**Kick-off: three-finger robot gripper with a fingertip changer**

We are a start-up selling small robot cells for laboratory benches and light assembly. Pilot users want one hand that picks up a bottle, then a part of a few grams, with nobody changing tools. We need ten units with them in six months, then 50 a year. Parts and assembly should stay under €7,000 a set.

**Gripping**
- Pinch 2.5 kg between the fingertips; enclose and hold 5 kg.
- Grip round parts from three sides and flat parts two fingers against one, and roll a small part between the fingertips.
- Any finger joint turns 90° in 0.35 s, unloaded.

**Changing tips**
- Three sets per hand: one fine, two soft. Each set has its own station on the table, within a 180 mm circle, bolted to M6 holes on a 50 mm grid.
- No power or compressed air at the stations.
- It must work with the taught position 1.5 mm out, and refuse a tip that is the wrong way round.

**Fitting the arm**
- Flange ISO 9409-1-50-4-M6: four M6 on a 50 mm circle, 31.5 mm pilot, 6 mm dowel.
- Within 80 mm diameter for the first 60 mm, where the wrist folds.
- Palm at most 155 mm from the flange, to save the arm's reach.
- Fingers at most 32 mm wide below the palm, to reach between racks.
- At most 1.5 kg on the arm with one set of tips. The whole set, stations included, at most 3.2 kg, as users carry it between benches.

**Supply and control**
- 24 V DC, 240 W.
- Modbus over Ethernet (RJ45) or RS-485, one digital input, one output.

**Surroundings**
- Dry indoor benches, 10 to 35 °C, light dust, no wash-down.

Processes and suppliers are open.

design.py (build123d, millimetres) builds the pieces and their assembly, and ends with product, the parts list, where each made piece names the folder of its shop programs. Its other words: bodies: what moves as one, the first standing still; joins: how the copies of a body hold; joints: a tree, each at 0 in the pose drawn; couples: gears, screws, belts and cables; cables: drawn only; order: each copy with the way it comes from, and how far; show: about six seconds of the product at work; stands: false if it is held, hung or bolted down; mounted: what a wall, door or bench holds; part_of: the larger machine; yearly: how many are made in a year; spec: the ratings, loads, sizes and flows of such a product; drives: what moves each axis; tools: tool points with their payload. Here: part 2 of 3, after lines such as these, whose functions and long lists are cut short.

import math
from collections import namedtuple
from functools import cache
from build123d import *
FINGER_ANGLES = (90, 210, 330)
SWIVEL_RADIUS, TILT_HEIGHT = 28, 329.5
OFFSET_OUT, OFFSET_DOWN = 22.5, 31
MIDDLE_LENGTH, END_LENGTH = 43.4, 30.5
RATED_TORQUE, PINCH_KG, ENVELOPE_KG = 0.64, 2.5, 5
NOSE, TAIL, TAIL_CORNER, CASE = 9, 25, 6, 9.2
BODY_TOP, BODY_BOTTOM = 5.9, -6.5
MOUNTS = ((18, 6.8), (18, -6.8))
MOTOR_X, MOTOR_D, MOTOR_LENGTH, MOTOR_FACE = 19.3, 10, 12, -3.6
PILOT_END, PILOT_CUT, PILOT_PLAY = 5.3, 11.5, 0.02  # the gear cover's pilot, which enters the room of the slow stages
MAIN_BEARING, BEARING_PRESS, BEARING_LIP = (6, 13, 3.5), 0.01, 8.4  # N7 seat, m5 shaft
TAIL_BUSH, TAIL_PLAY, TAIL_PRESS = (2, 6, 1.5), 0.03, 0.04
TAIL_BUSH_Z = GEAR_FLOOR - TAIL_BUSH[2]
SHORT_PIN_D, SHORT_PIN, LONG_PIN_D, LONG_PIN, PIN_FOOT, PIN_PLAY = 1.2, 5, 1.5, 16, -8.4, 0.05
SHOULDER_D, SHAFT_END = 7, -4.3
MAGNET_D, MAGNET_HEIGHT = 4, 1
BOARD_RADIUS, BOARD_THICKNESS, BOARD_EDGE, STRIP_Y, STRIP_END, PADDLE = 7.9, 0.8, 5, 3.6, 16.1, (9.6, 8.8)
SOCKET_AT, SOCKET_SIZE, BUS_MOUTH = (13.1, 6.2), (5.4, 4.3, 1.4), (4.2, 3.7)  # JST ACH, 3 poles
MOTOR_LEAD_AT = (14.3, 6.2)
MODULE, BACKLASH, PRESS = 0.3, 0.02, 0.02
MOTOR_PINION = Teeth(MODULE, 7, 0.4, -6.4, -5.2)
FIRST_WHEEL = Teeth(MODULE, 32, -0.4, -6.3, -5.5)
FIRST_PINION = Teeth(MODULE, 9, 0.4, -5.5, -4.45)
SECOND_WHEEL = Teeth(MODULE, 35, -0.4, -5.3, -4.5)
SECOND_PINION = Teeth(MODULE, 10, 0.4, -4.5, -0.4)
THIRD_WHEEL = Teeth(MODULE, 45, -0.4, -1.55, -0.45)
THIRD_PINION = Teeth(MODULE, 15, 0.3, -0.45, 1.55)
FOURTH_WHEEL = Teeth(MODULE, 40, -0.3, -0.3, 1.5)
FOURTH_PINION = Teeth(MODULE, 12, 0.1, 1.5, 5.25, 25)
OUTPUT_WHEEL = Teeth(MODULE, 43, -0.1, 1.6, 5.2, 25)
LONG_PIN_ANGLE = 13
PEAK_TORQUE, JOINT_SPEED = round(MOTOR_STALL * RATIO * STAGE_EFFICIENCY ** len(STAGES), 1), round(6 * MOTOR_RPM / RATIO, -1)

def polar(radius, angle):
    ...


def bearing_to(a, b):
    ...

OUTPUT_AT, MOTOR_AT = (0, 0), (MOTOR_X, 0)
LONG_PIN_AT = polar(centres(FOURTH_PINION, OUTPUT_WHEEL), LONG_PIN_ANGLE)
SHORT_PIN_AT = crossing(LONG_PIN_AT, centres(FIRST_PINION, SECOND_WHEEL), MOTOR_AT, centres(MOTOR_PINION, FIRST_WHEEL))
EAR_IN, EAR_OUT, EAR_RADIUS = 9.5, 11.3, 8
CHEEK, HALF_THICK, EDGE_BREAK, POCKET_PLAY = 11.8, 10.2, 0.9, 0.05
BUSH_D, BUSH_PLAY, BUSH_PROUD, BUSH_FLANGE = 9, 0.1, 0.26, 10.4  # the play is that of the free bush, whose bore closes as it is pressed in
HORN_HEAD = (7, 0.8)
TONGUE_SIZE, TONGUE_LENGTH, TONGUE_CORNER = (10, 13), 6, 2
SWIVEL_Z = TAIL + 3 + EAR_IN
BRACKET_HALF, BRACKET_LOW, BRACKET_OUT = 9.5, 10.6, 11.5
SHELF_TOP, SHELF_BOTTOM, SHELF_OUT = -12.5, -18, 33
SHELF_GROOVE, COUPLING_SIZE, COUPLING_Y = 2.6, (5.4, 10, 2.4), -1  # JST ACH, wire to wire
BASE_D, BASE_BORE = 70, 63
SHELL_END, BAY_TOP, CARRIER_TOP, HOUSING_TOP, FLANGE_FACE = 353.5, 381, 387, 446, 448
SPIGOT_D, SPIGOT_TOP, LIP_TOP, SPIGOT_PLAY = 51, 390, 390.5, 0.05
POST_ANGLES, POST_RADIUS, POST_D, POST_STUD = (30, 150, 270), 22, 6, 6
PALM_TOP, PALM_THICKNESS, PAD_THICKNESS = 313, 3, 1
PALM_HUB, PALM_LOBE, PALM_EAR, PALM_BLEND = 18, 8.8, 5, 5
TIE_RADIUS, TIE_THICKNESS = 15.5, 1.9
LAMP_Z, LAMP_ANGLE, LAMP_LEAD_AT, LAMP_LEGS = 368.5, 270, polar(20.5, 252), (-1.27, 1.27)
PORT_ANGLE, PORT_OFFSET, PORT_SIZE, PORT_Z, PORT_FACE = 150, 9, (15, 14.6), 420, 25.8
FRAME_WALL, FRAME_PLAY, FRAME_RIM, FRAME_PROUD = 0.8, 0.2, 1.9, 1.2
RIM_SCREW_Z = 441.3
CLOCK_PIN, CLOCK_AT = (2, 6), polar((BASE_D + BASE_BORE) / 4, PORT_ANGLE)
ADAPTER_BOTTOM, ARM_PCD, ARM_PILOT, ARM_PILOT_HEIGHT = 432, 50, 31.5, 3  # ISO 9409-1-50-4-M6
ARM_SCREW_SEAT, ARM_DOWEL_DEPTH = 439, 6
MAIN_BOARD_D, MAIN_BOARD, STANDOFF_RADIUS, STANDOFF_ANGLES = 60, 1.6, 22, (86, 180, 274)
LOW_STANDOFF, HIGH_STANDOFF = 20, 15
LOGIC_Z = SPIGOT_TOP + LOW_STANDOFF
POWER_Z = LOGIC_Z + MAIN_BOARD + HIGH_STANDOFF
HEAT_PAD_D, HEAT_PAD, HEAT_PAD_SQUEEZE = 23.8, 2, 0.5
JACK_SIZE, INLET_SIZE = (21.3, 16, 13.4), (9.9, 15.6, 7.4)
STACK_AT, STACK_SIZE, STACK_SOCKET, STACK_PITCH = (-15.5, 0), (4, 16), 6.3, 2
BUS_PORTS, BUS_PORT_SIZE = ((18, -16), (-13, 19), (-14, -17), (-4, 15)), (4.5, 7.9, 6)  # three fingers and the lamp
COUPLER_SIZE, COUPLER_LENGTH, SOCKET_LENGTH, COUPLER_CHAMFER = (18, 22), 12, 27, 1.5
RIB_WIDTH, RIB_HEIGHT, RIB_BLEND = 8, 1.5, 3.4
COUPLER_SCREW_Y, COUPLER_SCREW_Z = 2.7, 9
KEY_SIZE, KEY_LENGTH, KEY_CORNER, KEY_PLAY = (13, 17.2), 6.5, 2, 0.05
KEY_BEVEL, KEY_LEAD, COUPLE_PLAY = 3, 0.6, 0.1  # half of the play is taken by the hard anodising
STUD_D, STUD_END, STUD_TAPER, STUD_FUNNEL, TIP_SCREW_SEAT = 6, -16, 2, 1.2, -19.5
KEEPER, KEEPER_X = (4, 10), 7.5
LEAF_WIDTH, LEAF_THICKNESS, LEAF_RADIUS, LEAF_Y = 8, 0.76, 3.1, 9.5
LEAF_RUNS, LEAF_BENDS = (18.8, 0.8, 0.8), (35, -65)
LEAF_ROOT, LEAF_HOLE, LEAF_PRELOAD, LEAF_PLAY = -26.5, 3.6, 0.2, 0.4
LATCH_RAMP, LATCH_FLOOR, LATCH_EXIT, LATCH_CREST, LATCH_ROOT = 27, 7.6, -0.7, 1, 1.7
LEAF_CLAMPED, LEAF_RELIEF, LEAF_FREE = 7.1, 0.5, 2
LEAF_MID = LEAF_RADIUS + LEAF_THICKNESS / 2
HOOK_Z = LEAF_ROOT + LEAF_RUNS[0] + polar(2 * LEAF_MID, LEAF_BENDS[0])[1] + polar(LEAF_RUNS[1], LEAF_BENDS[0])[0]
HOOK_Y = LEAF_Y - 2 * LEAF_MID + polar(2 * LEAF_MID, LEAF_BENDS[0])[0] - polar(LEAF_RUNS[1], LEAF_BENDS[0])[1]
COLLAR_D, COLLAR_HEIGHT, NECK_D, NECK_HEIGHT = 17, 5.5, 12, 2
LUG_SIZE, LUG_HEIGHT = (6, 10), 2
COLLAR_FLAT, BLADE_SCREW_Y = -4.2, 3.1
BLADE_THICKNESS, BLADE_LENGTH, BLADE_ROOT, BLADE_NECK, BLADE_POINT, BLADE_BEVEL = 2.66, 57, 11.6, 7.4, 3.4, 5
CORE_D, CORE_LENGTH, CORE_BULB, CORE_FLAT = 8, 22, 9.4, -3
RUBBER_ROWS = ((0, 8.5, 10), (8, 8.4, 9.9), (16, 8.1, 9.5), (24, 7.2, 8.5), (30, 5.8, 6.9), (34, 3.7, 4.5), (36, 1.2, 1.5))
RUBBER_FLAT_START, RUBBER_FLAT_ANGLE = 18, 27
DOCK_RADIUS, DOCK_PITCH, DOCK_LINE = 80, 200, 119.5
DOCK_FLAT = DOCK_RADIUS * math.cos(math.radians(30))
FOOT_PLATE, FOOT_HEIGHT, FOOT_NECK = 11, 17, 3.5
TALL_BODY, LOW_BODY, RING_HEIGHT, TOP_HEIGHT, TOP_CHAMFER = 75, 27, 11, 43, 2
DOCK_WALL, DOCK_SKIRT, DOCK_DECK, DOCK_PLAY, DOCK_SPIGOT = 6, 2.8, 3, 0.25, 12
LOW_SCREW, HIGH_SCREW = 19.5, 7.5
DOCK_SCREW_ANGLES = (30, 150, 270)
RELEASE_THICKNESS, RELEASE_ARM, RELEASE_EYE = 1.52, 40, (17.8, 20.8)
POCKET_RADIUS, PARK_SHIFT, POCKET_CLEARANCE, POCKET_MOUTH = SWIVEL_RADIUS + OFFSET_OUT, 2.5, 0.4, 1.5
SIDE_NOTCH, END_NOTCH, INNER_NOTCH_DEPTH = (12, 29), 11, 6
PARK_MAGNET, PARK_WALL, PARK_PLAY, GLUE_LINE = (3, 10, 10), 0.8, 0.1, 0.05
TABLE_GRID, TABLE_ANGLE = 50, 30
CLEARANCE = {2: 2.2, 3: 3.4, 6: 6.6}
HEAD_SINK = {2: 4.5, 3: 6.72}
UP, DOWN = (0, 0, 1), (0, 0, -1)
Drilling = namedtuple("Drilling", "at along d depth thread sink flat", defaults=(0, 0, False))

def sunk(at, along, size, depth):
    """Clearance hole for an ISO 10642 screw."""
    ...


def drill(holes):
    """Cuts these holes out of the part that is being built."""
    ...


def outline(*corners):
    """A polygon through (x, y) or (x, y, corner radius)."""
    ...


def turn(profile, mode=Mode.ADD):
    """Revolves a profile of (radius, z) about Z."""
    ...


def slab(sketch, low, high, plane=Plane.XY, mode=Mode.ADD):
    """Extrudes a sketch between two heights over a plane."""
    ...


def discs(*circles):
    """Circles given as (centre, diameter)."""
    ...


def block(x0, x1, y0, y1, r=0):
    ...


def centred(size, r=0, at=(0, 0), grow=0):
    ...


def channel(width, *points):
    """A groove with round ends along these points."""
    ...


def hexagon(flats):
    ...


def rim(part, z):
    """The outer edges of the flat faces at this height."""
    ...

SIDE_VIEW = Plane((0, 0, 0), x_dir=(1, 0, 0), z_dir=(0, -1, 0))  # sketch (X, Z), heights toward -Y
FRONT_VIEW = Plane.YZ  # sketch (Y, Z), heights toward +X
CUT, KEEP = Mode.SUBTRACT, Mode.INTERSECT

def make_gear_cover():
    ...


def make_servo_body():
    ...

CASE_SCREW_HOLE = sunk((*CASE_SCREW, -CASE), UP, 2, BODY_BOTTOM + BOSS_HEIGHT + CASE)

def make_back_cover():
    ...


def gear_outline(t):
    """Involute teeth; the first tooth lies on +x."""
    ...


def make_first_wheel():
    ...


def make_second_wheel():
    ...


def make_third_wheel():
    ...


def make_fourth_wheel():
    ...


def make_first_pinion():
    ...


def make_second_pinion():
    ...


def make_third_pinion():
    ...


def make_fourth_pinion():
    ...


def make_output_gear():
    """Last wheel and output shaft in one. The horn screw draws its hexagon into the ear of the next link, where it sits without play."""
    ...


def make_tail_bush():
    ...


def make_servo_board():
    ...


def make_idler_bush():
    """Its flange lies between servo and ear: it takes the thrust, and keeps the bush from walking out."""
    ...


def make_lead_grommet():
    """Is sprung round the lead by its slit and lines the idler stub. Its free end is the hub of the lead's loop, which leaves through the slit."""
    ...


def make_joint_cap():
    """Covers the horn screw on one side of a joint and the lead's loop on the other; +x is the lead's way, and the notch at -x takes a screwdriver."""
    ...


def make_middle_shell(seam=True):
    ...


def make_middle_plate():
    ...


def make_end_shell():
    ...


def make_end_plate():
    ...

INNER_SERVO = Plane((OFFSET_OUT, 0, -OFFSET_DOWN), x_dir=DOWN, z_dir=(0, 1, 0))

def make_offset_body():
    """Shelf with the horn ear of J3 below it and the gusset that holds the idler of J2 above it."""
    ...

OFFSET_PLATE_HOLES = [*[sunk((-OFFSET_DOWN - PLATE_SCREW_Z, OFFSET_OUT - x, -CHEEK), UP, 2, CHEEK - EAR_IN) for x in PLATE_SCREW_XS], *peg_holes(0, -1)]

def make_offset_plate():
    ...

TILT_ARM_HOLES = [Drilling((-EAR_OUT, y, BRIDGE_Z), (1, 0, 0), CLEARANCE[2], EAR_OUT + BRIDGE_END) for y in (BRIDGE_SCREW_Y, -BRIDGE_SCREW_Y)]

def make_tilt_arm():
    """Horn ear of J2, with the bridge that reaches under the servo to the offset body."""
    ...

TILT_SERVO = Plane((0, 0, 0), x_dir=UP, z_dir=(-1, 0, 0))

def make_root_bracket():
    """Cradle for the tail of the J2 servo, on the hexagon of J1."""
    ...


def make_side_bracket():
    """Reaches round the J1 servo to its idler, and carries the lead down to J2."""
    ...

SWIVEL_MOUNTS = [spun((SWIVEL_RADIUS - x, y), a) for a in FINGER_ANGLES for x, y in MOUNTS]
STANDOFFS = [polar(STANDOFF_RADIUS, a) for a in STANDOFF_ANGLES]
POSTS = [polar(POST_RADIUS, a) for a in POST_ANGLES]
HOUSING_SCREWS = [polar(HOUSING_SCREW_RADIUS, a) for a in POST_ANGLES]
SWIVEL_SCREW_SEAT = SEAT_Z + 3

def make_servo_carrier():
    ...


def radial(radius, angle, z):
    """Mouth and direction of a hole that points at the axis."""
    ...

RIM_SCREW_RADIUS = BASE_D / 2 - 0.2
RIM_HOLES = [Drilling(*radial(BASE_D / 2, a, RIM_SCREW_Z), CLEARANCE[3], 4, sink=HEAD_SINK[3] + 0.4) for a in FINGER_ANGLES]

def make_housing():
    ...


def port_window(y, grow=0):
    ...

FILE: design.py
@cache
def make_port_frame():
    """Lines the window of the network socket, and stands round it as a raised frame; +x points out of the housing."""
    outer, low, high = BASE_D / 2, PORT_Z - PORT_SIZE[1], PORT_Z + PORT_SIZE[1]
    with BuildPart() as frame:
        for grow, inner in ((2 * FRAME_RIM, outer), (2 * FRAME_WALL, BASE_BORE / 2)):
            with BuildPart(mode=Mode.PRIVATE) as step:
                turn([(inner, low), (outer + FRAME_PROUD, low), (outer + FRAME_PROUD, high), (inner, high)])
                slab(port_window(PORT_OFFSET, grow), 0, BASE_D, FRONT_VIEW, KEEP)
            add(step.part)
        slab(port_window(PORT_OFFSET), 0, BASE_D, FRONT_VIEW, CUT)
    return frame.part


ARM_SCREWS = [polar(ARM_PCD / 2, a) for a in (45, 135, 225, 315)]
ARM_DOWEL = polar(ARM_PCD / 2, 0)
HEAT_BOSS_Z = POWER_Z + MAIN_BOARD + HEAT_PAD - HEAT_PAD_SQUEEZE
ADAPTER_HOLES = [
    *[Drilling((*at, ADAPTER_BOTTOM), UP, 10.5, ARM_SCREW_SEAT - ADAPTER_BOTTOM, flat=True) for at in ARM_SCREWS],
    *[Drilling((*at, ARM_SCREW_SEAT), UP, CLEARANCE[6], FLANGE_FACE - ARM_SCREW_SEAT) for at in ARM_SCREWS],
]
DOWEL_HOLE = Drilling((*ARM_DOWEL, ADAPTER_BOTTOM), UP, 6 - PRESS, FLANGE_FACE - ADAPTER_BOTTOM)
CLOCK_SEAT = Drilling((*CLOCK_AT, FLANGE_FACE), DOWN, CLOCK_PIN[0] - PRESS, FLANGE_FACE - HOUSING_TOP)
RIM_THREADS = [Drilling(*radial(BASE_BORE / 2, a, RIM_SCREW_Z), 3, 7.5, 5.8) for a in FINGER_ANGLES]
RECESS_D, RECESS_FLOOR, NEST_D, NEST_DEPTH = 24, ARM_SCREW_SEAT, HEAT_PAD_D + 1.2, 0.8
PLUG_RADIUS, PILOT_RADIUS, PILOT_TOP = (BASE_BORE - SPIGOT_PLAY) / 2, (ARM_PILOT - 0.03) / 2, FLANGE_FACE + ARM_PILOT_HEIGHT
ADAPTER_PLUG = [(NEST_D / 2 + 1.2, HEAT_BOSS_Z - NEST_DEPTH), (NEST_D / 2 + 1.2, ADAPTER_BOTTOM), (PLUG_RADIUS - 0.8, ADAPTER_BOTTOM), (PLUG_RADIUS, ADAPTER_BOTTOM + 0.8), (PLUG_RADIUS, HOUSING_TOP), (BASE_D / 2, HOUSING_TOP)]
ADAPTER_PILOT = [(PILOT_RADIUS - 0.5, PILOT_TOP), (PILOT_RADIUS, PILOT_TOP - 0.5), (PILOT_RADIUS, FLANGE_FACE), (BASE_D / 2 - 0.4, FLANGE_FACE), (BASE_D / 2, FLANGE_FACE - 0.4)]


@cache
def make_arm_adapter():
    """Plugs the housing, and takes the heat of the power board into the arm."""
    with BuildPart() as adapter:
        turn([(0, HEAT_BOSS_Z), (NEST_D / 2, HEAT_BOSS_Z), (NEST_D / 2, HEAT_BOSS_Z - NEST_DEPTH), *ADAPTER_PLUG, *reversed(ADAPTER_PILOT), (RECESS_D / 2, PILOT_TOP), (RECESS_D / 2, RECESS_FLOOR), (0, RECESS_FLOOR)])
        drill([*ADAPTER_HOLES, DOWEL_HOLE, CLOCK_SEAT, *RIM_THREADS])
    return adapter.part


POST_LENGTH = BAY_TOP - PALM_TOP
POST_HOLE = Drilling((0, 0, 0), UP, 3, 8.5, 6.5)
POST_FLATS, POST_FLAT_Z = 5, (POST_LENGTH - 14, POST_LENGTH - 8)
POST_END, POST_RELIEF = POST_LENGTH + POST_STUD, (2.3, 1.3)


def make_palm_post():
    r, neck, start = POST_D / 2, POST_RELIEF[0] / 2, POST_LENGTH + POST_RELIEF[1]
    with BuildPart() as post:
        turn([(0, 0), (r - 0.3, 0), (r, 0.3), (r, POST_LENGTH), (neck, POST_LENGTH), (neck, start), (1.5, start), (1.5, POST_END - 0.4), (1.1, POST_END), (0, POST_END)])
        for side in (1, -1):
            slab(centred((r, POST_D), at=(side * (POST_FLATS + r) / 2, 0)), *POST_FLAT_Z, mode=CUT)  # spanner flats
        drill([POST_HOLE])
    return post.part


def palm_outline():
    with BuildSketch() as sketch:
        Circle(PALM_HUB)
        for a in FINGER_ANGLES:
            add(channel(2 * PALM_LOBE, (0, 0), polar(SWIVEL_RADIUS - 1, a)))
        for at in POSTS:
            add(channel(2 * PALM_EAR, (0, 0), at))
        fillet([v for v in sketch.vertices() if abs(math.hypot(v.X, v.Y) - PALM_HUB) < 0.01], PALM_BLEND / 2)
    return sketch.sketch


PALM_HOLES = [sunk((*at, 0), UP, 3, PALM_THICKNESS) for at in POSTS]


@cache
def make_palm_plate():
    with BuildPart() as palm:
        slab(palm_outline(), 0, PALM_THICKNESS)
        chamfer(rim(palm, PALM_THICKNESS), 0.4)
        drill(PALM_HOLES)
    return palm.part


@cache
def make_palm_pad():
    with BuildPart() as pad:
        slab(palm_outline(), 0, PAD_THICKNESS)
        slab(discs(*[(at, HEAD_SINK[3] + 0.3) for at in POSTS]), 0, PAD_THICKNESS, mode=CUT)
    return pad.part


TIE_HOLES = [sunk((*at, 0), UP, 2, TIE_THICKNESS) for at in SWIVEL_MOUNTS]


@cache
def make_tie_plate():
    """Ties the tails of the three J1 servos together."""
    with BuildPart() as plate:
        with BuildSketch():
            Circle(TIE_RADIUS)
            add(discs(*[(polar(SWIVEL_RADIUS, a), 2 * TIE_RADIUS) for a in FINGER_ANGLES]), mode=CUT)
        extrude(amount=TIE_THICKNESS)
        drill(TIE_HOLES)
    return plate.part


def main_board(pegs):
    """Both round boards lie with +x toward the ports, and have holes for the pegs of their socket."""
    with BuildPart() as board:
        slab(discs(((0, 0), MAIN_BOARD_D)), 0, MAIN_BOARD)
        slab(discs(*[(at, 3.2) for at in STANDOFFS], *pegs), 0, MAIN_BOARD, mode=CUT)
    return board.part


def make_logic_board():
    return main_board([((PORT_FACE - x, PORT_OFFSET + side * y), d) for x, y, d in ((10.9, 5.7, 3.25), (13.95, 7.75, 1.6)) for side in (1, -1)])


def make_power_board():
    return main_board([((PORT_FACE - 4.6, y - PORT_OFFSET), 3) for y in (2.36, -2.36)])


def make_heat_pad():
    with BuildPart() as pad:
        slab(discs(((0, 0), HEAT_PAD_D)), 0, HEAT_PAD)
    return pad.part


# ---------------------------------------------------------------- tip changer
def coupler_outline():
    x, y, c, rib = COUPLER_SIZE[0] / 2, COUPLER_SIZE[1] / 2, COUPLER_CHAMFER, RIB_WIDTH / 2
    half = [(-x, y - c), (c - x, y), (x - c, y), (x, y - c), (x, rib + RIB_HEIGHT + 0.5, RIB_BLEND), (x + RIB_HEIGHT, rib)]
    return outline(*half, *[(a, -b, *r) for a, b, *r in reversed(half)])


COUPLER_HOLES = [sunk((-COUPLER_SIZE[0] / 2, y, COUPLER_SCREW_Z), (1, 0, 0), 2, (COUPLER_SIZE[0] - TONGUE_SIZE[0]) / 2) for y in (COUPLER_SCREW_Y, -COUPLER_SCREW_Y)]
KEY_FLANK, HOOK_RADIUS = (KEY_SIZE[1] - COUPLE_PLAY) / 2, LEAF_RADIUS + LEAF_THICKNESS


def key_outline(play=0):
    """The two inner corners are bevelled, so a tip goes on one way round only."""
    x, y, r = (KEY_SIZE[0] - play) / 2, (KEY_SIZE[1] - play) / 2, KEY_CORNER
    half = [(-x, y - KEY_BEVEL, r), (KEY_BEVEL - x, y, r), (x, y, r)]
    return outline(*half, *[(a, -b, r) for a, b, r in reversed(half)])


def latch_groove(side):
    """Seen along x. The hook lies on the flat of the ramp and so draws the socket against the coupler, however the ramp wears; it leaves over a round crest."""
    back, drop = polar(HOOK_RADIUS, LATCH_RAMP)
    ramp = lambda y: HOOK_Z - drop + (HOOK_Y + LEAF_PRELOAD + HOOK_RADIUS - back - y) / math.tan(math.radians(LATCH_RAMP))
    out, land = KEY_FLANK + 0.5, KEY_LEAD - KEY_LENGTH
    corners = [(out, land), (KEY_FLANK, land), (KEY_FLANK, ramp(KEY_FLANK), LATCH_CREST), (LATCH_FLOOR, ramp(LATCH_FLOOR), LATCH_ROOT),
               (LATCH_FLOOR, LATCH_EXIT - KEY_FLANK + LATCH_FLOOR, LATCH_ROOT), (out, LATCH_EXIT + out - KEY_FLANK)]
    return outline(*[(side * y, *rest) for y, *rest in corners[::side]])


@cache
def make_coupler():
    """The stud leads: with the funnel of its bore it finds a socket that stands 3 mm off, before the key arrives."""
    with BuildPart() as coupler:
        slab(coupler_outline(), 0, COUPLER_LENGTH)
        chamfer(rim(coupler, 0), 0.4)
        slab(key_outline(COUPLE_PLAY), -KEY_LENGTH, 0)
        chamfer(rim(coupler, -KEY_LENGTH), KEY_LEAD)
        slab(discs(((0, 0), STUD_D - COUPLE_PLAY)), STUD_END, -KEY_LENGTH)
        chamfer(rim(coupler, STUD_END), STUD_TAPER)
        slab(centred(TONGUE_SIZE, TONGUE_CORNER), COUPLER_LENGTH - TONGUE_LENGTH - 0.2, COUPLER_LENGTH, mode=CUT)
        for side in (1, -1):
            slab(latch_groove(side), -KEY_SIZE[0], KEY_SIZE[0], FRONT_VIEW, CUT)
        drill(COUPLER_HOLES)
    return coupler.part


KEY_FLOOR = -KEY_LENGTH - 0.3
LEAF_SCREW_Z = LEAF_ROOT + LEAF_HOLE
SOCKET_HOLES = [
    Drilling((0, 0, KEY_FLOOR), DOWN, STUD_D, KEY_FLOOR - TIP_SCREW_SEAT, sink=STUD_D + 2 * STUD_FUNNEL, flat=True),
    Drilling((0, 0, TIP_SCREW_SEAT), DOWN, CLEARANCE[3], SOCKET_LENGTH + TIP_SCREW_SEAT),
    Drilling((KEEPER_X, 0, -SOCKET_LENGTH), UP, KEEPER[0] + 0.1, KEEPER[1] + 0.2),
    *[Drilling((0, side * LEAF_Y, LEAF_SCREW_Z), (0, -side, 0), 2, 5.8, 4.4) for side in (1, -1)],
]


@cache
def make_tip_socket():
    half = (LEAF_WIDTH + LEAF_PLAY) / 2
    with BuildPart() as socket:
        slab(coupler_outline(), -SOCKET_LENGTH, 0)
        chamfer(rim(socket, 0) + rim(socket, -SOCKET_LENGTH), 0.4)
        slab(key_outline(), KEY_FLOOR, 0, mode=CUT)
        chamfer(socket.faces().sort_by(Axis.Z)[-1].inner_wires()[0].edges(), KEY_LEAD)
        slab(block(-half, half, -COUPLER_SIZE[1], COUPLER_SIZE[1]), KEY_FLOOR, 0, mode=CUT)  # windows of the hooks
        for side in (1, -1):
            slab(block(-half, half, side * LEAF_Y, side * COUPLER_SIZE[1]), -SOCKET_LENGTH, 0, mode=CUT)  # beds of the latch springs
            slab(block(-half, half, side * (LEAF_Y - LEAF_RELIEF), side * LEAF_Y), LEAF_ROOT + LEAF_CLAMPED, 0, mode=CUT)
        slab(lug(0), -SOCKET_LENGTH, LUG_HEIGHT + 0.2 - SOCKET_LENGTH, mode=CUT)
        drill(SOCKET_HOLES)
    return socket.part


def make_latch_spring():
    """Leaf with a round hook that sits in the coupler's groove. A pair holds about 30 N, over three times a tip's share of the payload."""
    with BuildPart() as spring:
        with BuildSketch(SIDE_VIEW):
            with BuildLine():
                edge = Line((0, LEAF_THICKNESS / 2), (LEAF_RUNS[0], LEAF_THICKNESS / 2))
                for bend, run in zip(LEAF_BENDS, LEAF_RUNS[1:]):
                    arc = JernArc(edge @ 1, edge % 1, LEAF_MID, bend)
                    edge = Line(arc @ 1, arc @ 1 + (arc % 1) * run)
            trace(line_width=LEAF_THICKNESS)
        extrude(amount=LEAF_WIDTH / 2, both=True)
        slab(discs(((LEAF_HOLE, 0), CLEARANCE[2])), 0, LEAF_THICKNESS, mode=CUT)
    return spring.part


def lug(play):
    return centred(LUG_SIZE, 2.5, grow=-play)


COLLAR_END = -NECK_HEIGHT - COLLAR_HEIGHT
COLLAR_PROFILE = [(0, LUG_HEIGHT), (NECK_D / 2, LUG_HEIGHT), (NECK_D / 2, -NECK_HEIGHT), (COLLAR_D / 2, -NECK_HEIGHT)]
BLADE_SCREW_Z = -NECK_HEIGHT - COLLAR_HEIGHT / 2
TIP_THREAD = Drilling((0, 0, LUG_HEIGHT), DOWN, 3, 8, 6.2)
BLADE_THREADS = [Drilling((COLLAR_FLAT, y, BLADE_SCREW_Z), (1, 0, 0), 2, 5.6, 4.2) for y in (BLADE_SCREW_Y, -BLADE_SCREW_Y)]


def cut_lug():
    with BuildSketch() as waste:
        Circle(COLLAR_D)
        add(lug(KEY_PLAY), mode=CUT)
    slab(waste.sketch, 0, LUG_HEIGHT, mode=CUT)


@cache
def make_blade_collar():
    """Root of a slim tip; the release plate of a dock catches it by its neck."""
    with BuildPart() as collar:
        turn([*COLLAR_PROFILE, (COLLAR_D / 2, COLLAR_END + 1), (COLLAR_D / 2 - 1, COLLAR_END), (0, COLLAR_END)])
        cut_lug()
        slab(block(-COLLAR_D, COLLAR_FLAT, -COLLAR_D, COLLAR_D), COLLAR_END, -NECK_HEIGHT, mode=CUT)
        drill([TIP_THREAD, *BLADE_THREADS])
    return collar.part


BLADE_HOLES = [sunk((COLLAR_HEIGHT / 2, y, BLADE_THICKNESS), DOWN, 2, BLADE_THICKNESS) for y in (BLADE_SCREW_Y, -BLADE_SCREW_Y)]
BLADE_EDGE = 0.9
BEVEL_START = BLADE_LENGTH - (BLADE_THICKNESS - BLADE_EDGE) / math.tan(math.radians(BLADE_BEVEL))


def blade_outline():
    half = [(0, BLADE_ROOT / 2), (COLLAR_HEIGHT + 0.5, BLADE_ROOT / 2, 1), (COLLAR_HEIGHT + 4, BLADE_NECK / 2, 3), (BLADE_LENGTH, BLADE_POINT / 2, 1)]
    return outline(*[(c[0], -c[1], *c[2:]) for c in half], *reversed(half))


@cache
def make_tip_blade():
    """Runs along x; the upper face grips, the lower one is ground off toward the point."""
    with BuildPart() as blade:
        slab(blade_outline(), 0, BLADE_THICKNESS)
        slab(outline((BEVEL_START, 0), (BLADE_LENGTH, 0), (BLADE_LENGTH, BLADE_THICKNESS - BLADE_EDGE)), -BLADE_ROOT, BLADE_ROOT, SIDE_VIEW, CUT)
        drill(BLADE_HOLES)
    return blade.part


CORE_COLLAR_END = -NECK_HEIGHT - 3
CORE_END = CORE_COLLAR_END - CORE_LENGTH + 4
CORE_STEM = [(CORE_D / 2, CORE_COLLAR_END), (CORE_D / 2, CORE_END + 7), (CORE_BULB / 2, CORE_END + 5.5), (CORE_BULB / 2, CORE_END + 3.5), (CORE_D / 2 - 1.5, CORE_END), (0, CORE_END)]


@cache
def core_stem():
    """Its bulb keeps the rubber on, and its flat keeps it from turning."""
    with BuildPart() as stem:
        turn([(0, CORE_COLLAR_END), *CORE_STEM])
        slab(block(-CORE_BULB, CORE_FLAT, -CORE_BULB, CORE_BULB), CORE_END, CORE_COLLAR_END, mode=CUT)
    return stem.part


@cache
def make_tip_core():
    with BuildPart() as core:
        turn([*COLLAR_PROFILE, (COLLAR_D / 2, CORE_COLLAR_END), (0, CORE_COLLAR_END)])
        add(core_stem())
        cut_lug()
        drill([TIP_THREAD])
    return core.part


@cache
def rubber_skin():
    with BuildPart() as skin:
        for drop, rx, ry in RUBBER_ROWS:
            with BuildSketch(Plane.XY.offset(CORE_COLLAR_END - drop)):
                Ellipse(rx, ry)
        loft()
        x, z = -RUBBER_ROWS[0][1], CORE_COLLAR_END - RUBBER_FLAT_START
        run = polar(CORE_LENGTH, RUBBER_FLAT_ANGLE - 90)
        slab(outline((x, z), (x + run[0], z + run[1]), (x, z + run[1])), -COLLAR_D, COLLAR_D, SIDE_VIEW, CUT)  # pinching face
    return skin.part


@cache
def make_rubber_tip():
    with BuildPart() as tip:
        add(rubber_skin())
        add(core_stem(), mode=CUT)
    return tip.part


# ---------------------------------------------------------------- docks
def dock_hexagon(inset=0):
    return hexagon(2 * (DOCK_FLAT - inset))


def dock_screw_holes(z, wall):
    return [sunk(*radial(DOCK_FLAT, a, z), 3, wall + 0.1) for a in DOCK_SCREW_ANGLES]


def insert_bosses(inset, low, high, z):
    """Three bosses behind the side screws, each with a hole for a heat-set insert."""
    face = DOCK_FLAT - inset
    for a in DOCK_SCREW_ANGLES:
        slab(block(face - 8, face, -8, 8).moved(Rot(0, 0, a)), low, high)
    drill([Drilling(*radial(face, a, z), 4, 6.5, flat=True) for a in DOCK_SCREW_ANGLES])


@cache
def make_dock_foot():
    inset = DOCK_WALL + DOCK_PLAY
    with BuildPart() as foot:
        slab(dock_hexagon(), 0, FOOT_PLATE)
        chamfer(rim(foot, FOOT_PLATE), 1)
        slab(dock_hexagon(FOOT_NECK), FOOT_PLATE, FOOT_HEIGHT)
        slab(dock_hexagon(inset), FOOT_HEIGHT, FOOT_HEIGHT + 3)
        slab(dock_hexagon(inset + 3), DOCK_WALL, FOOT_HEIGHT + 3, mode=CUT)
        insert_bosses(inset, DOCK_WALL, FOOT_HEIGHT + LOW_SCREW + 5, FOOT_HEIGHT + LOW_SCREW)
        fixings = [polar(TABLE_GRID / math.sqrt(2), TABLE_ANGLE + 45 + 90 * k) for k in range(4)]
        slab(discs(*[(at, CLEARANCE[6]) for at in fixings]), 0, DOCK_WALL, mode=CUT)  # M6 on the table's grid
    return foot.part


def dock_body(height, spigot):
    inset, top = DOCK_SKIRT + DOCK_PLAY, height + spigot
    with BuildPart() as body:
        slab(dock_hexagon(), 0, height)
        chamfer(rim(body, height) + rim(body, 0), 0.4)
        slab(dock_hexagon(inset), height, top)
        chamfer(rim(body, top), 0.5)
        slab(dock_hexagon(DOCK_WALL), 0, top, mode=CUT)
        z, wall = top - DOCK_SPIGOT + HIGH_SCREW, DOCK_FLAT - DOCK_WALL
        for a in DOCK_SCREW_ANGLES:  # bosses for the inserts, sloped below so that they print
            slab(outline((wall + 1, z - 11), (wall + 1, top), (wall - 5, top), (wall - 5, z - 4), (wall, z - 11)), -8, 8, SIDE_VIEW.rotated((0, 0, a)))
        drill([Drilling(*radial(DOCK_FLAT - inset, a, z), 4, 6.5, flat=True) for a in DOCK_SCREW_ANGLES])
        drill(dock_screw_holes(LOW_SCREW, DOCK_WALL))
    return body.part


@cache
def make_tall_dock_body():
    return dock_body(TALL_BODY, DOCK_SPIGOT)


@cache
def make_low_dock_body():
    return dock_body(LOW_BODY, RING_HEIGHT + DOCK_SPIGOT)


@cache
def make_dock_ring():
    with BuildPart() as ring:
        slab(dock_hexagon(), 0, RING_HEIGHT)
        chamfer(rim(ring, 0) + rim(ring, RING_HEIGHT), 0.4)
        slab(dock_hexagon(DOCK_SKIRT), 0, RING_HEIGHT, mode=CUT)
    return ring.part


PARK_LEVEL = DOCK_SPIGOT + RELEASE_THICKNESS
POCKET_IN, POCKET_OUT = POCKET_RADIUS - COUPLER_SIZE[0] / 2 - POCKET_CLEARANCE, POCKET_RADIUS + PARK_SHIFT + COUPLER_SIZE[0] / 2 + PARK_PLAY
PARK_MAGNET_X = POCKET_OUT + RIB_HEIGHT + PARK_WALL + DOCK_PLAY + PARK_MAGNET[0] / 2


@cache
def make_dock_top():
    """Each pocket lets a socket in at the finger's radius. A magnet behind the outer wall draws it to its parking place, and holds it there with about 1 N.
    Only the outer notch goes down, as a seat that centres the socket by its rib. A tip that is turned round misses the eye of the release plate and stands proud."""
    middle, length = (POCKET_IN + POCKET_OUT) / 2, POCKET_OUT - POCKET_IN
    cuts = (((length, COUPLER_SIZE[1] + 2 * POCKET_CLEARANCE), PARK_LEVEL), (SIDE_NOTCH, PARK_LEVEL), ((length + 2 * RIB_HEIGHT, END_NOTCH), TOP_HEIGHT - INNER_NOTCH_DEPTH))
    with BuildPart() as top:
        slab(dock_hexagon(), 0, TOP_HEIGHT)
        chamfer(rim(top, TOP_HEIGHT), TOP_CHAMFER)
        chamfer(rim(top, 0), 0.4)
        slab(dock_hexagon(DOCK_SKIRT), 0, TOP_HEIGHT - DOCK_DECK, mode=CUT)
        for a in FINGER_ANGLES:
            spin = Rot(0, 0, a)
            slab(block(middle - 15, DOCK_FLAT - 1, -17, 17).moved(spin), PARK_LEVEL, TOP_HEIGHT - DOCK_DECK)
            for size, floor in cuts:
                slab(centred(size, at=(middle, 0)).moved(spin), floor, TOP_HEIGHT, mode=CUT)
                loft([centred(size, at=(middle, 0), grow=2 * g).moved(Pos(0, 0, TOP_HEIGHT - POCKET_MOUTH + g) * spin).face() for g in (0, POCKET_MOUTH)], mode=CUT)
            slab(coupler_outline().moved(spin * Pos(POCKET_OUT - COUPLER_SIZE[0] / 2, 0)), PARK_LEVEL, TOP_HEIGHT, mode=CUT)
            slab(centred(PARK_MAGNET[:2], at=(PARK_MAGNET_X, 0), grow=2 * DOCK_PLAY).moved(spin), 0, PARK_LEVEL + PARK_MAGNET[2] + 2 * DOCK_PLAY, mode=CUT)
        drill(dock_screw_holes(HIGH_SCREW, DOCK_SKIRT))
    return top.part


@cache
def make_release_plate():
    """Lies trapped under the dock's top. A tip parked outward has its collar under the plate, and stays when the finger lifts."""
    with BuildPart() as plate:
        with BuildSketch() as star:
            for a in FINGER_ANGLES:
                add(block(0, DOCK_FLAT - DOCK_SKIRT - DOCK_PLAY, -RELEASE_ARM / 2, RELEASE_ARM / 2).moved(Rot(0, 0, a)))
            fillet(star.vertices(), 3)
            for a in FINGER_ANGLES:
                with Locations(polar(POCKET_RADIUS, a)):
                    Ellipse(RELEASE_EYE[0] / 2, RELEASE_EYE[1] / 2, a, mode=CUT)
        extrude(amount=RELEASE_THICKNESS)
    return plate.part


# ---------------------------------------------------------------- bought parts
def sleeve(bore, outside, low, high):
    with BuildPart() as part:
        turn([(bore / 2, low), (outside / 2, low), (outside / 2, high), (bore / 2, high)])
    return part.part


def bearing_rings(bore, outside, width):
    ring = (outside - bore) / 4
    return sleeve(bore, bore + ring, 0, width), sleeve(bore + ring + 0.1, outside, 0, width)


def make_motor():
    top = MOTOR_FACE + MOTOR_LENGTH
    with BuildPart() as motor:
        turn([(0.425, MOTOR_FACE), (MOTOR_D / 2 - 0.3, MOTOR_FACE), (MOTOR_D / 2, MOTOR_FACE + 0.3), (MOTOR_D / 2, top - 0.3), (MOTOR_D / 2 - 0.3, top), (0, top),
              (0, top - 1), (4.3, top - 1), (4.3, MOTOR_FACE + 1), (0.425, MOTOR_FACE + 1)])
    return motor.part


def make_motor_rotor():
    """Winding and shaft, with the pinion that the motor's maker presses on."""
    top = MOTOR_FACE + MOTOR_LENGTH - 1.05
    with BuildPart() as rotor:
        turn([(0, MOTOR_PINION.high), (0.4, MOTOR_PINION.high), (0.4, MOTOR_FACE + 1.05), (4.2, MOTOR_FACE + 1.05), (4.2, top), (0, top)])
        slab(gear_outline(MOTOR_PINION), MOTOR_PINION.low, MOTOR_PINION.high)
    return rotor.part


def make_pin(d, length):
    with BuildPart() as pin:
        turn([(0, 0), (0.4 * d, 0), (d / 2, 0.1 * d), (d / 2, length - 0.1 * d), (0.4 * d, length), (0, length)])
    return pin.part


def shank(d, length):
    return [(d / 2, 0.12 * d - length), (0.38 * d, -length), (0, -length)]


def make_sunk_screw(d, length):
    head = {2: 4.48, 3: 6.72}[d]
    with BuildPart() as screw:
        turn([(0, 0), (head / 2, 0), (d / 2, (d - head) / 2), *shank(d, length)])
        slab(hexagon({2: 1.3, 3: 2}[d]), -0.4 * d, 0, mode=CUT)
    return screw.part


def make_cap_screw(d, length):
    head, key = {2: (3.8, 1.5), 3: (5.5, 2.5), 6: (10, 5)}[d]
    with BuildPart() as screw:
        turn([(0, d), (head / 2 - 0.1 * d, d), (head / 2, 0.9 * d), (head / 2, 0), (d / 2, 0), *shank(d, length)])
        slab(hexagon(key), 0.45 * d, d, mode=CUT)
    return screw.part


def make_pan_screw(d, length):
    head, height = {3: (5.6, 2.4)}[d]
    with BuildPart() as screw:
        turn([(0, height), (0.29 * head, height), (head / 2, 0.43 * height), (head / 2, 0), (d / 2, 0), *shank(d, length)])
        for size in ((d, d / 4), (d / 4, d)):
            slab(centred(size), height / 2, height, mode=CUT)
    return screw.part


def make_wafer_screw():
    with BuildPart() as screw:
        turn([(0, HORN_HEAD[1]), (HORN_HEAD[0] / 2, HORN_HEAD[1]), (HORN_HEAD[0] / 2, 0), (1, 0), *shank(2, 4)])
        slab(hexagon(1.3), 0.05, HORN_HEAD[1], mode=CUT)
    return screw.part


def make_standoff(length):
    with BuildPart() as standoff:
        slab(hexagon(5.5), 0, length)
        turn([(0, 0), (1.5, 0), *shank(3, 6)])
        slab(discs(((0, 0), 3)), length - 7, length, mode=CUT)
    return standoff.part


def make_lamp():
    with BuildPart() as lamp:
        turn([(0, 0), (1.9, 0), (1.9, 1), (1.5, 1), (1.5, 5.15, 1.45), (0, 5.15)])
        for x in LAMP_LEGS:
            slab(centred((0.5, 0.5), at=(x, 0)), -4, 0)
    return lamp.part

def make_receptacle(size, mouth, depth):
    """A plug housing that stands on z = 0 and opens upward; the bevelled corner of its mouth is the key."""
    with BuildPart() as housing:
        slab(centred(size), 0, size[2])
        slab(keyed(mouth), size[2] - depth, size[2], mode=CUT)
    return housing.part


def make_bus_socket():
    """The plug is pressed in from above, and its wires leave toward +y."""
    with BuildPart() as socket:
        add(make_receptacle(SOCKET_SIZE, BUS_MOUTH, SOCKET_SIZE[2] - 0.2))
        slab(block(-1.5, 1.5, 0, SOCKET_SIZE[1]), 0.2, SOCKET_SIZE[2], mode=CUT)
    return socket.part


def keyed(size):
    x, y = size[0] / 2, size[1] / 2
    return outline((-x, -y), (x, -y), (x, y - 0.6), (x - 0.6, y), (-x, y))


def make_plug(mouth, low, high):
    with BuildPart() as plug:
        slab(keyed([side + PRESS for side in mouth]), low, high)
    return plug.part


def make_side_socket(size, mouths, depth):
    """A socket that stands on z = 0 and opens toward +x at x = 0; mouths are (y, z, width, height)."""
    with BuildPart() as socket:
        slab(block(-size[0], 0, -size[1] / 2, size[1] / 2), 0, size[2])
        for y, z, width, height in mouths:
            slab(centred((width, height), at=(y, z)), -depth, 0, FRONT_VIEW, CUT)
    return socket.part


STACK_PINS = [((i - 0.5) * STACK_PITCH, (j - 3.5) * STACK_PITCH) for i in range(2) for j in range(8)]


def make_stack_socket():
    with BuildPart() as socket:
        slab(centred(STACK_SIZE), 0, STACK_SOCKET)
        for at in STACK_PINS:
            slab(centred((0.56, 0.56), at=at), 2, STACK_SOCKET, mode=CUT)
    return socket.part


def make_stack_header():
    with BuildPart() as header:
        slab(centred(STACK_SIZE), HIGH_STANDOFF - 2, HIGH_STANDOFF)
        for at in STACK_PINS:
            slab(centred((0.5, 0.5), at=at), 3, HIGH_STANDOFF - 2)
    return header.part


def make_lead_coupling():
    with BuildPart() as coupling:
        slab(centred(COUPLING_SIZE[:2], 0.3), -COUPLING_SIZE[2], 0)
    return coupling.part


def make_park_magnet():
    with BuildPart() as magnet:
        slab(centred(PARK_MAGNET[:2]), 0, PARK_MAGNET[2])
    return magnet.part


# ---------------------------------------------------------------- places
FLIP = Rot(180, 0, 0)
FINGERS = [Pos(0, 0, TILT_HEIGHT) * Rot(0, 0, a) * Pos(SWIVEL_RADIUS, 0) for a in FINGER_ANGLES]
SWIVEL_SERVO = Plane((0, 0, SWIVEL_Z), x_dir=(-1, 0, 0), z_dir=DOWN)
IN_FINGER = [SWIVEL_SERVO.location, TILT_SERVO.location, INNER_SERVO.location, INNER_SERVO.location * Pos(MIDDLE_LENGTH, 0)]
SERVOS = [f * s for f in FINGERS for s in IN_FINGER]
SWIVELS, TILTS, INNERS, OUTERS = (SERVOS[j::4] for j in range(4))
COUPLER_FACE = OFFSET_DOWN + MIDDLE_LENGTH + END_LENGTH + COUPLER_LENGTH
COUPLERS = [f * Pos(OFFSET_OUT, 0, -COUPLER_FACE) for f in FINGERS]
PORTS = Rot(0, 0, PORT_ANGLE)
LOGIC, POWER = Pos(0, 0, LOGIC_Z) * PORTS, Pos(0, 0, POWER_Z) * PORTS
PALM = Pos(0, 0, PALM_TOP - PALM_THICKNESS)
DOCKS = [Pos(*polar(k * DOCK_PITCH, DOCK_LINE)) for k in (0, 1, -1)]
DOCK_TOPS = [d * Pos(0, 0, FOOT_HEIGHT + h) for d, h in zip(DOCKS, (TALL_BODY, LOW_BODY + RING_HEIGHT, LOW_BODY + RING_HEIGHT))]
PARKED = [top * Rot(0, 0, a) * Pos(POCKET_RADIUS + PARK_SHIFT, 0, PARK_LEVEL + SOCKET_LENGTH) for top in DOCK_TOPS[1:] for a in FINGER_ANGLES]
SOCKETS = COUPLERS + PARKED
TIP_ROOTS = [s * Pos(0, 0, -SOCKET_LENGTH) for s in SOCKETS]
BLADE = Plane((COLLAR_FLAT, 0, -NECK_HEIGHT), x_dir=DOWN, z_dir=(-1, 0, 0)).location
LEAVES = [s * Plane((0, side * LEAF_Y + side * LEAF_THICKNESS, LEAF_ROOT), x_dir=UP, z_dir=(0, -side, 0)).location for s in SOCKETS for side in (1, -1)]
CAPS = [s * flip * Pos(0, 0, EAR_OUT) * Rot(0, 0, 180) for f in range(3) for s in SERVOS[4 * f + 2 : 4 * f + 4] for flip in (Pos(), FLIP)]
BUS_SOCKET = Pos(*SOCKET_AT, BODY_BOTTOM) * FLIP
PORT_MOUTH = (3.5, 6.8)
LAMP = Plane((*polar(BASE_BORE / 2 - 1.07, LAMP_ANGLE), LAMP_Z), x_dir=(1, 0, 0), z_dir=(*polar(1, LAMP_ANGLE), 0)).location
COUPLING = Pos(OFFSET_OUT, COUPLING_Y, SHELF_BOTTOM + SHELF_GROOVE)


def in_hole(hole, sink=0):
    """Where a screw sits whose shank runs down this hole."""
    along = Vector(hole.along)
    return Plane(Vector(hole.at) + along * sink, z_dir=-along).location


def tooth_to(at, mate):
    """A pinion turned so that a tooth points at its mate."""
    return Pos(*at) * Rot(0, 0, bearing_to(at, mate))


def gap_to(at, mate, t):
    return Pos(*at) * Rot(0, 0, bearing_to(at, mate) + 180 / t.count)


LAST_PINION = Pos(*LONG_PIN_AT) * Rot(0, 0, LONG_PIN_ANGLE + 180 + (180 + LONG_PIN_ANGLE * OUTPUT_WHEEL.count) / FOURTH_PINION.count)


def mount_screws(servos, z):
    return [s * Pos(*at, z) * (Pos() if z > 0 else FLIP) for s in servos for at in MOUNTS]


DOCK_SCREWS = [(z, a) for d, top in zip(DOCKS, DOCK_TOPS) for z in (d * Pos(0, 0, FOOT_HEIGHT + LOW_SCREW), top * Pos(0, 0, HIGH_SCREW)) for a in DOCK_SCREW_ANGLES]
LOW_DOCK_SCREWS = [z * Rot(0, 0, a) * Pos(DOCK_FLAT, 0) * Rot(0, 90, 0) for k, (z, a) in enumerate(DOCK_SCREWS) if k % 6 < 3]
HIGH_DOCK_SCREWS = [z * Rot(0, 0, a) * Pos(DOCK_FLAT, 0) * Rot(0, 90, 0) for k, (z, a) in enumerate(DOCK_SCREWS) if k % 6 >= 3]


def each(places, piece, inner=Pos()):
    return [Compound(piece.wrapped.Moved((place * inner).wrapped)) for place in places]


if __name__ == "__main__":
    main_inner, main_outer = bearing_rings(*MAIN_BEARING)
    assembly = Compound(children=[
        Pos() * make_arm_adapter(),  # Arm adapter-1
        Pos() * make_housing(),  # Housing-1
        PORTS * make_port_frame(),  # Port frame-1
        Pos() * make_servo_carrier(),  # Servo carrier-1
        Pos(0, 0, TILT_HEIGHT + SWIVEL_Z - CASE - TIE_THICKNESS) * make_tie_plate(),  # Tie plate-1
        *each([Pos(*at, PALM_TOP) for at in POSTS], make_palm_post()),  # Palm post
        PALM * make_palm_plate(),  # Palm plate-1
        PALM * Pos(0, 0, -PAD_THICKNESS) * make_palm_pad(),  # Palm pad-1
        *each([PALM * in_hole(h) for h in PALM_HOLES], make_sunk_screw(3, 8)),  # Palm screw
        *each([Pos(*at, LIP_TOP) for at in HOUSING_SCREWS], make_cap_screw(3, 8)),  # Housing screw
        *each([in_hole(h, BASE_D / 2 - RIM_SCREW_RADIUS) for h in RIM_HOLES], make_sunk_screw(3, 8)),  # Rim screw
        *each([Pos(*at, ARM_SCREW_SEAT) * FLIP for at in ARM_SCREWS], make_cap_screw(6, 16)),  # Arm screw
        Pos(*ARM_DOWEL, FLANGE_FACE - ARM_DOWEL_DEPTH) * make_pin(6, 10),  # Arm dowel-1
        Pos(*CLOCK_AT, FLANGE_FACE - CLOCK_PIN[1]) * make_pin(*CLOCK_PIN),  # Housing dowel-1
        LAMP * make_lamp(),  # Status lamp-1
        *each([PORTS * Pos(*at, SPIGOT_TOP) for at in STANDOFFS], make_standoff(LOW_STANDOFF)),  # Low standoff
        *each([LOGIC * Pos(*at, MAIN_BOARD) for at in STANDOFFS], make_standoff(HIGH_STANDOFF)),  # High standoff
        *each([POWER * Pos(*at, MAIN_BOARD) for at in STANDOFFS], make_pan_screw(3, 6)),  # Board screw
        LOGIC * make_logic_board(),  # Logic board-1
        POWER * make_power_board(),  # Power board-1
        POWER * Pos(0, 0, MAIN_BOARD) * make_heat_pad(),  # Heat pad-1
        LOGIC * Pos(PORT_FACE, PORT_OFFSET, MAIN_BOARD) * make_side_socket(JACK_SIZE, [(0, 8.2, 11.9, 6.9), (0, 3.6, 6.3, 2.4)], 15),  # Network socket-1
        POWER * Pos(PORT_FACE, -PORT_OFFSET) * FLIP * make_side_socket(INLET_SIZE, [(3 * i - 4.5, 3 * j + 2.2, 2.5, 2.5) for i in range(4) for j in range(2)], 7),  # Supply socket-1
        LOGIC * Pos(*STACK_AT, MAIN_BOARD) * make_stack_socket(),  # Stack socket-1
        LOGIC * Pos(*STACK_AT, MAIN_BOARD) * make_stack_header(),  # Stack header-1
        *each([LOGIC * Pos(*at) * FLIP for at in BUS_PORTS], make_receptacle(BUS_PORT_SIZE, PORT_MOUTH, 4.5)),  # Port socket
        *each([LOGIC * Pos(*at) * FLIP for at in BUS_PORTS], make_plug(PORT_MOUTH, 1.5, 7.5)),  # Port plug
        *each(SERVOS, make_servo_body()),  # Servo body
        *each(SERVOS, make_gear_cover()),  # Gear cover
        *each(SERVOS, make_back_cover()),  # Back cover
        *each(SERVOS, make_lead_grommet()),  # Lead grommet
        *each(SERVOS, make_sunk_screw(2, 18), in_hole(CASE_SCREW_HOLE)),  # Case screw
        *each(SERVOS, make_motor(), Pos(*MOTOR_AT)),  # Motor
        *each(SERVOS, make_motor_rotor(), tooth_to(MOTOR_AT, SHORT_PIN_AT)),  # Motor rotor
        *each(SERVOS, make_first_wheel(), gap_to(SHORT_PIN_AT, MOTOR_AT, FIRST_WHEEL)),  # First wheel
        *each(SERVOS, make_first_pinion(), tooth_to(SHORT_PIN_AT, LONG_PIN_AT)),  # First pinion
        *each(SERVOS, make_second_wheel(), gap_to(LONG_PIN_AT, SHORT_PIN_AT, SECOND_WHEEL)),  # Second wheel
        *each(SERVOS, make_second_pinion(), tooth_to(LONG_PIN_AT, OUTPUT_AT)),  # Second pinion
        *each(SERVOS, make_third_wheel(), gap_to(OUTPUT_AT, LONG_PIN_AT, THIRD_WHEEL)),  # Third wheel
        *each(SERVOS, make_third_pinion(), tooth_to(OUTPUT_AT, LONG_PIN_AT)),  # Third pinion
        *each(SERVOS, make_fourth_wheel(), gap_to(LONG_PIN_AT, OUTPUT_AT, FOURTH_WHEEL)),  # Fourth wheel
        *each(SERVOS, make_fourth_pinion(), LAST_PINION),  # Fourth pinion
        *each(SERVOS, make_output_gear()),  # Output gear
        *each(SERVOS, make_pin(SHORT_PIN_D, SHORT_PIN), Pos(*SHORT_PIN_AT, PIN_FOOT)),  # Short gear pin
        *each(SERVOS, make_pin(LONG_PIN_D, LONG_PIN), Pos(*LONG_PIN_AT, PIN_FOOT)),  # Long gear pin
        *each(SERVOS, main_inner, Pos(0, 0, PILOT_END)),  # Main bearing inner ring
        *each(SERVOS, main_outer, Pos(0, 0, PILOT_END)),  # Main bearing outer ring
        *each(SERVOS, make_tail_bush(), Pos(0, 0, TAIL_BUSH_Z)),  # Tail bush
        *each(SERVOS, sleeve(TAIL_BUSH[0], MAGNET_D, 0, MAGNET_HEIGHT), Pos(0, 0, SHAFT_END)),  # Encoder magnet
        *each(SERVOS, make_servo_board(), Pos(0, 0, BODY_BOTTOM)),  # Servo board
        *each(SERVOS, make_bus_socket(), BUS_SOCKET),  # Bus socket
        *each([s for k, s in enumerate(SERVOS) if k % 4 < 3], make_plug(BUS_MOUTH, 0.2, SOCKET_SIZE[2]), BUS_SOCKET),  # Bus plug
        *each(SERVOS, make_idler_bush(), Pos(0, 0, BUSH_PROUD - EAR_IN) * FLIP),  # Idler bush
        *each(SERVOS, make_wafer_screw(), Pos(0, 0, EAR_OUT)),  # Horn screw
        *each(CAPS, make_joint_cap()),  # Joint cap
        *each(mount_screws(SWIVELS, SWIVEL_Z + TILT_HEIGHT - SWIVEL_SCREW_SEAT), make_cap_screw(2, 10)),  # Carrier screw
        *each(mount_screws(SWIVELS, CASE + TIE_THICKNESS), make_sunk_screw(2, 10)),  # Tie screw
        *each(FINGERS, make_root_bracket()),  # Root bracket
        *each(mount_screws(TILTS, BRACKET_OUT), make_sunk_screw(2, 10)),  # Root screw
        *each(FINGERS, make_side_bracket()),  # Side bracket
        *each(mount_screws(TILTS, -BRACKET_OUT), make_cap_screw(2, 10)),  # Side screw
        *each(FINGERS, make_tilt_arm()),  # Tilt arm
        *each([f * in_hole(h) for f in FINGERS for h in TILT_ARM_HOLES], make_cap_screw(2, 25)),  # Bridge screw
        *each(FINGERS, make_offset_body()),  # Offset body
        *each(FINGERS, make_lead_coupling(), COUPLING),  # Lead coupling
        *each(INNERS, make_offset_plate()),  # Offset plate
        *each([s * in_hole(h) for s in INNERS for h in OFFSET_PLATE_HOLES[:2]], make_sunk_screw(2, 6)),  # Offset screw
        *each(INNERS, make_middle_shell()),  # Middle shell
        *each(INNERS, make_middle_plate()),  # Middle plate
        *each(OUTERS, make_end_shell()),  # End shell
        *each(OUTERS, make_end_plate()),  # End plate
        *each(mount_screws(INNERS + OUTERS, CHEEK), make_sunk_screw(2, 10)),  # Shell screw
        *each(mount_screws(INNERS + OUTERS, -CHEEK), make_sunk_screw(2, 10)),  # Plate screw
        *each(COUPLERS, make_coupler()),  # Coupler
        *each([c * in_hole(h) for c in COUPLERS for h in COUPLER_HOLES], make_sunk_screw(2, 8)),  # Coupler screw
        *each(SOCKETS, make_tip_socket()),  # Tip socket
        *each(LEAVES, make_latch_spring()),  # Latch spring
        *each(LEAVES, make_wafer_screw(), Pos(LEAF_HOLE, 0) * FLIP),  # Latch screw
        *each(SOCKETS, make_cap_screw(3, 10), Pos(0, 0, TIP_SCREW_SEAT)),  # Tip screw
        *each(TIP_ROOTS, make_pin(*KEEPER), Pos(KEEPER_X, 0, 0.2)),  # Keeper pin
        *each(TIP_ROOTS[:3], make_blade_collar()),  # Blade collar
        *each(TIP_ROOTS[:3], make_tip_blade(), BLADE),  # Tip blade
        *each([t * BLADE * in_hole(h) for t in TIP_ROOTS[:3] for h in BLADE_HOLES], make_sunk_screw(2, 6)),  # Blade screw
        *each(TIP_ROOTS[3:], make_tip_core()),  # Tip core
        *each(TIP_ROOTS[3:], make_rubber_tip()),  # Rubber tip
        *each(DOCKS, make_dock_foot()),  # Dock foot
        DOCKS[0] * Pos(0, 0, FOOT_HEIGHT) * make_tall_dock_body(),  # Tall dock body-1
        *each(DOCKS[1:], make_low_dock_body(), Pos(0, 0, FOOT_HEIGHT)),  # Low dock body
        *each(DOCKS[1:], make_dock_ring(), Pos(0, 0, FOOT_HEIGHT + LOW_BODY)),  # Dock ring
        *each(DOCK_TOPS, make_release_plate(), Pos(0, 0, DOCK_SPIGOT)),  # Release plate
        *each(DOCK_TOPS, make_dock_top()),  # Dock top
        *each([top * Rot(0, 0, a) for top in DOCK_TOPS for a in FINGER_ANGLES], make_park_magnet(), Pos(PARK_MAGNET_X - DOCK_PLAY + GLUE_LINE, 0, PARK_LEVEL + DOCK_PLAY)),  # Park magnet
        *each(LOW_DOCK_SCREWS, sleeve(3, 4, -4, 0), Pos(0, 0, -DOCK_WALL - DOCK_PLAY)),  # Foot insert
        *each(HIGH_DOCK_SCREWS, sleeve(3, 4, -4, 0), Pos(0, 0, -DOCK_SKIRT - DOCK_PLAY)),  # Body insert
        *each(LOW_DOCK_SCREWS, make_sunk_screw(3, 12)),  # Low dock screw
        *each(HIGH_DOCK_SCREWS, make_sunk_screw(3, 8)),  # High dock screw
    ])


# ---------------------------------------------------------------- product
def point(place, *p):
    return [round(v, 3) for v in (place * Pos(*p)).position]


def way(place, *d):
    return [round(v, 4) for v in ((place * Pos(*d)).position - place.position).normalized()]


def copies(name, k, count=1):
    """The k-th set of count copies, from k = 0."""
    return [f"{name}-{count * k + i + 1}" for i in range(count)]


def kth(k, *names):
    return [f"{name}-{k + 1}" for name in names]


def put(what, place=None, toward=UP, travel=30):
    return {"put": what} if place is None else {"put": what, "from": way(place, *toward), "travel": travel}


WORLD = Pos()
AXES = ("swivel", "tilt", "inner bend", "outer bend")
LINKS = ("root", "offset", "middle", "end")
POLES = ("red plastic", "black plastic")
bodies, joints, couples, drives, joins, cables, order = {"base": []}, [], [], [], [], [], []


def add_servo(k, joint, case_body, output_body):
    """Bodies, gear train and drive of one servo, and the steps that build it."""
    s = SERVOS[k]
    bodies[case_body] += kth(k, "Servo body", "Gear cover", "Back cover", "Lead grommet", "Case screw", "Motor", "Short gear pin", "Long gear pin", "Main bearing outer ring", "Tail bush", "Servo board", "Bus socket")
    bodies[output_body] += kth(k, "Output gear", "Main bearing inner ring", "Encoder magnet", "Horn screw", "Idler bush")
    train = [
        ("fourth gear", LONG_PIN_AT, *kth(k, "Fourth pinion", "Fourth wheel"), FOURTH_PINION, FOURTH_WHEEL),
        ("third gear", OUTPUT_AT, *kth(k, "Third pinion", "Third wheel"), THIRD_PINION, THIRD_WHEEL),
        ("second gear", LONG_PIN_AT, *kth(k, "Second pinion", "Second wheel"), SECOND_PINION, SECOND_WHEEL),
        ("first gear", SHORT_PIN_AT, *kth(k, "First pinion", "First wheel"), FIRST_PINION, FIRST_WHEEL),
        ("rotor", MOTOR_AT, *kth(k, "Motor rotor"), None, MOTOR_PINION, None),
    ]
    before, mate, count, pressed = joint, f"Output gear-{k + 1}", -OUTPUT_WHEEL.count, []
    for stage, at, small, large, small_teeth, large_teeth in train:
        name = f"{joint} {stage}"
        bodies[name] = [small, large] if large else [small]
        joints.append({"name": name, "type": "hinge", "on": case_body, "moves": name, "at": point(s, *at, 0), "axis": way(s, *UP)})
        couples.append({"follows": name, "drive": before, "ratio": -count / small_teeth.count, "between": [small, mate]})
        if large:
            joins.append([large, small, "press"])
            pressed.append({"group": name, "steps": [put([small]), put([large], s, DOWN, 5)]})
            before, mate, count = name, large, large_teeth.count
    drives.append({"joint": joint, "by": kth(k, "Motor", "Motor rotor"), "rated": RATED_TORQUE, "peak": PEAK_TORQUE, "speed": JOINT_SPEED, "brake": False})
    for a, b, how in (("Motor", "Servo body", "glue"), ("Main bearing outer ring", "Gear cover", "press"), ("Tail bush", "Servo body", "press"), ("Main bearing inner ring", "Output gear", "press"),
                      ("Encoder magnet", "Output gear", "glue"), ("Bus socket", "Servo board", "solder"), ("Lead grommet", "Back cover", "press")):
        joins.append([*kth(k, a, b), how])
    order.extend([*pressed, {"group": f"{joint} back", "steps": [put(kth(k, "Back cover")), put(kth(k, "Lead grommet"), s, UP, 6)]}])
    order.append({"group": f"{joint} body", "steps": [
        put(kth(k, "Servo body")), put(kth(k, "Tail bush"), s, UP, 10), put(kth(k, "Motor", "Motor rotor"), s, UP, 15), put(kth(k, "Short gear pin"), s, DOWN, 8)]})
    # The servo is built on its gear cover, all from one side, and each gear goes onto a shaft that already stands
    order.append({"group": f"{joint} servo", "steps": [
        put(kth(k, "Gear cover")),
        put(kth(k, "Main bearing inner ring", "Main bearing outer ring"), s, DOWN, 6),
        put(kth(k, "Long gear pin"), s, DOWN, 5),
        put(kth(k, "Output gear"), s, DOWN, 21),
        put([f"@{joint} fourth gear"], s, DOWN, 15),
        put([f"@{joint} third gear"], s, DOWN, 12),
        put([f"@{joint} body"], s, DOWN, 18),
        put(kth(k, "Encoder magnet"), s, DOWN, 8),
        put([f"@{joint} second gear"], s, DOWN, 10),
        put([f"@{joint} first gear"], s, DOWN, 5),
        put(kth(k, "Servo board"), s, DOWN, 5),
        put(kth(k, "Bus socket"), s, DOWN, 5),
        put([f"@{joint} back"], s, DOWN, 6),
        put(kth(k, "Case screw"), s, DOWN, 20),
    ]})
    for beside, finish in zip((s * Pos(-0.3, -0.1), s * Pos(0.3, 0.1)), POLES):
        stations = (((MOTOR_X - 3.5, 4, 7.7), (-0.6, 1, 0)), ((*MOTOR_LEAD_AT, 5.6), DOWN), ((*MOTOR_LEAD_AT, BODY_BOTTOM + BOARD_THICKNESS), DOWN))
        cables.append(lead(0.4, finish, *[(case_body, beside, *station) for station in stations]))


def lead(d, finish, *stations):
    return {"d": d, "finish": finish, "through": [[body, point(place, *at), way(place, *heading)] for body, place, at, heading in stations]}
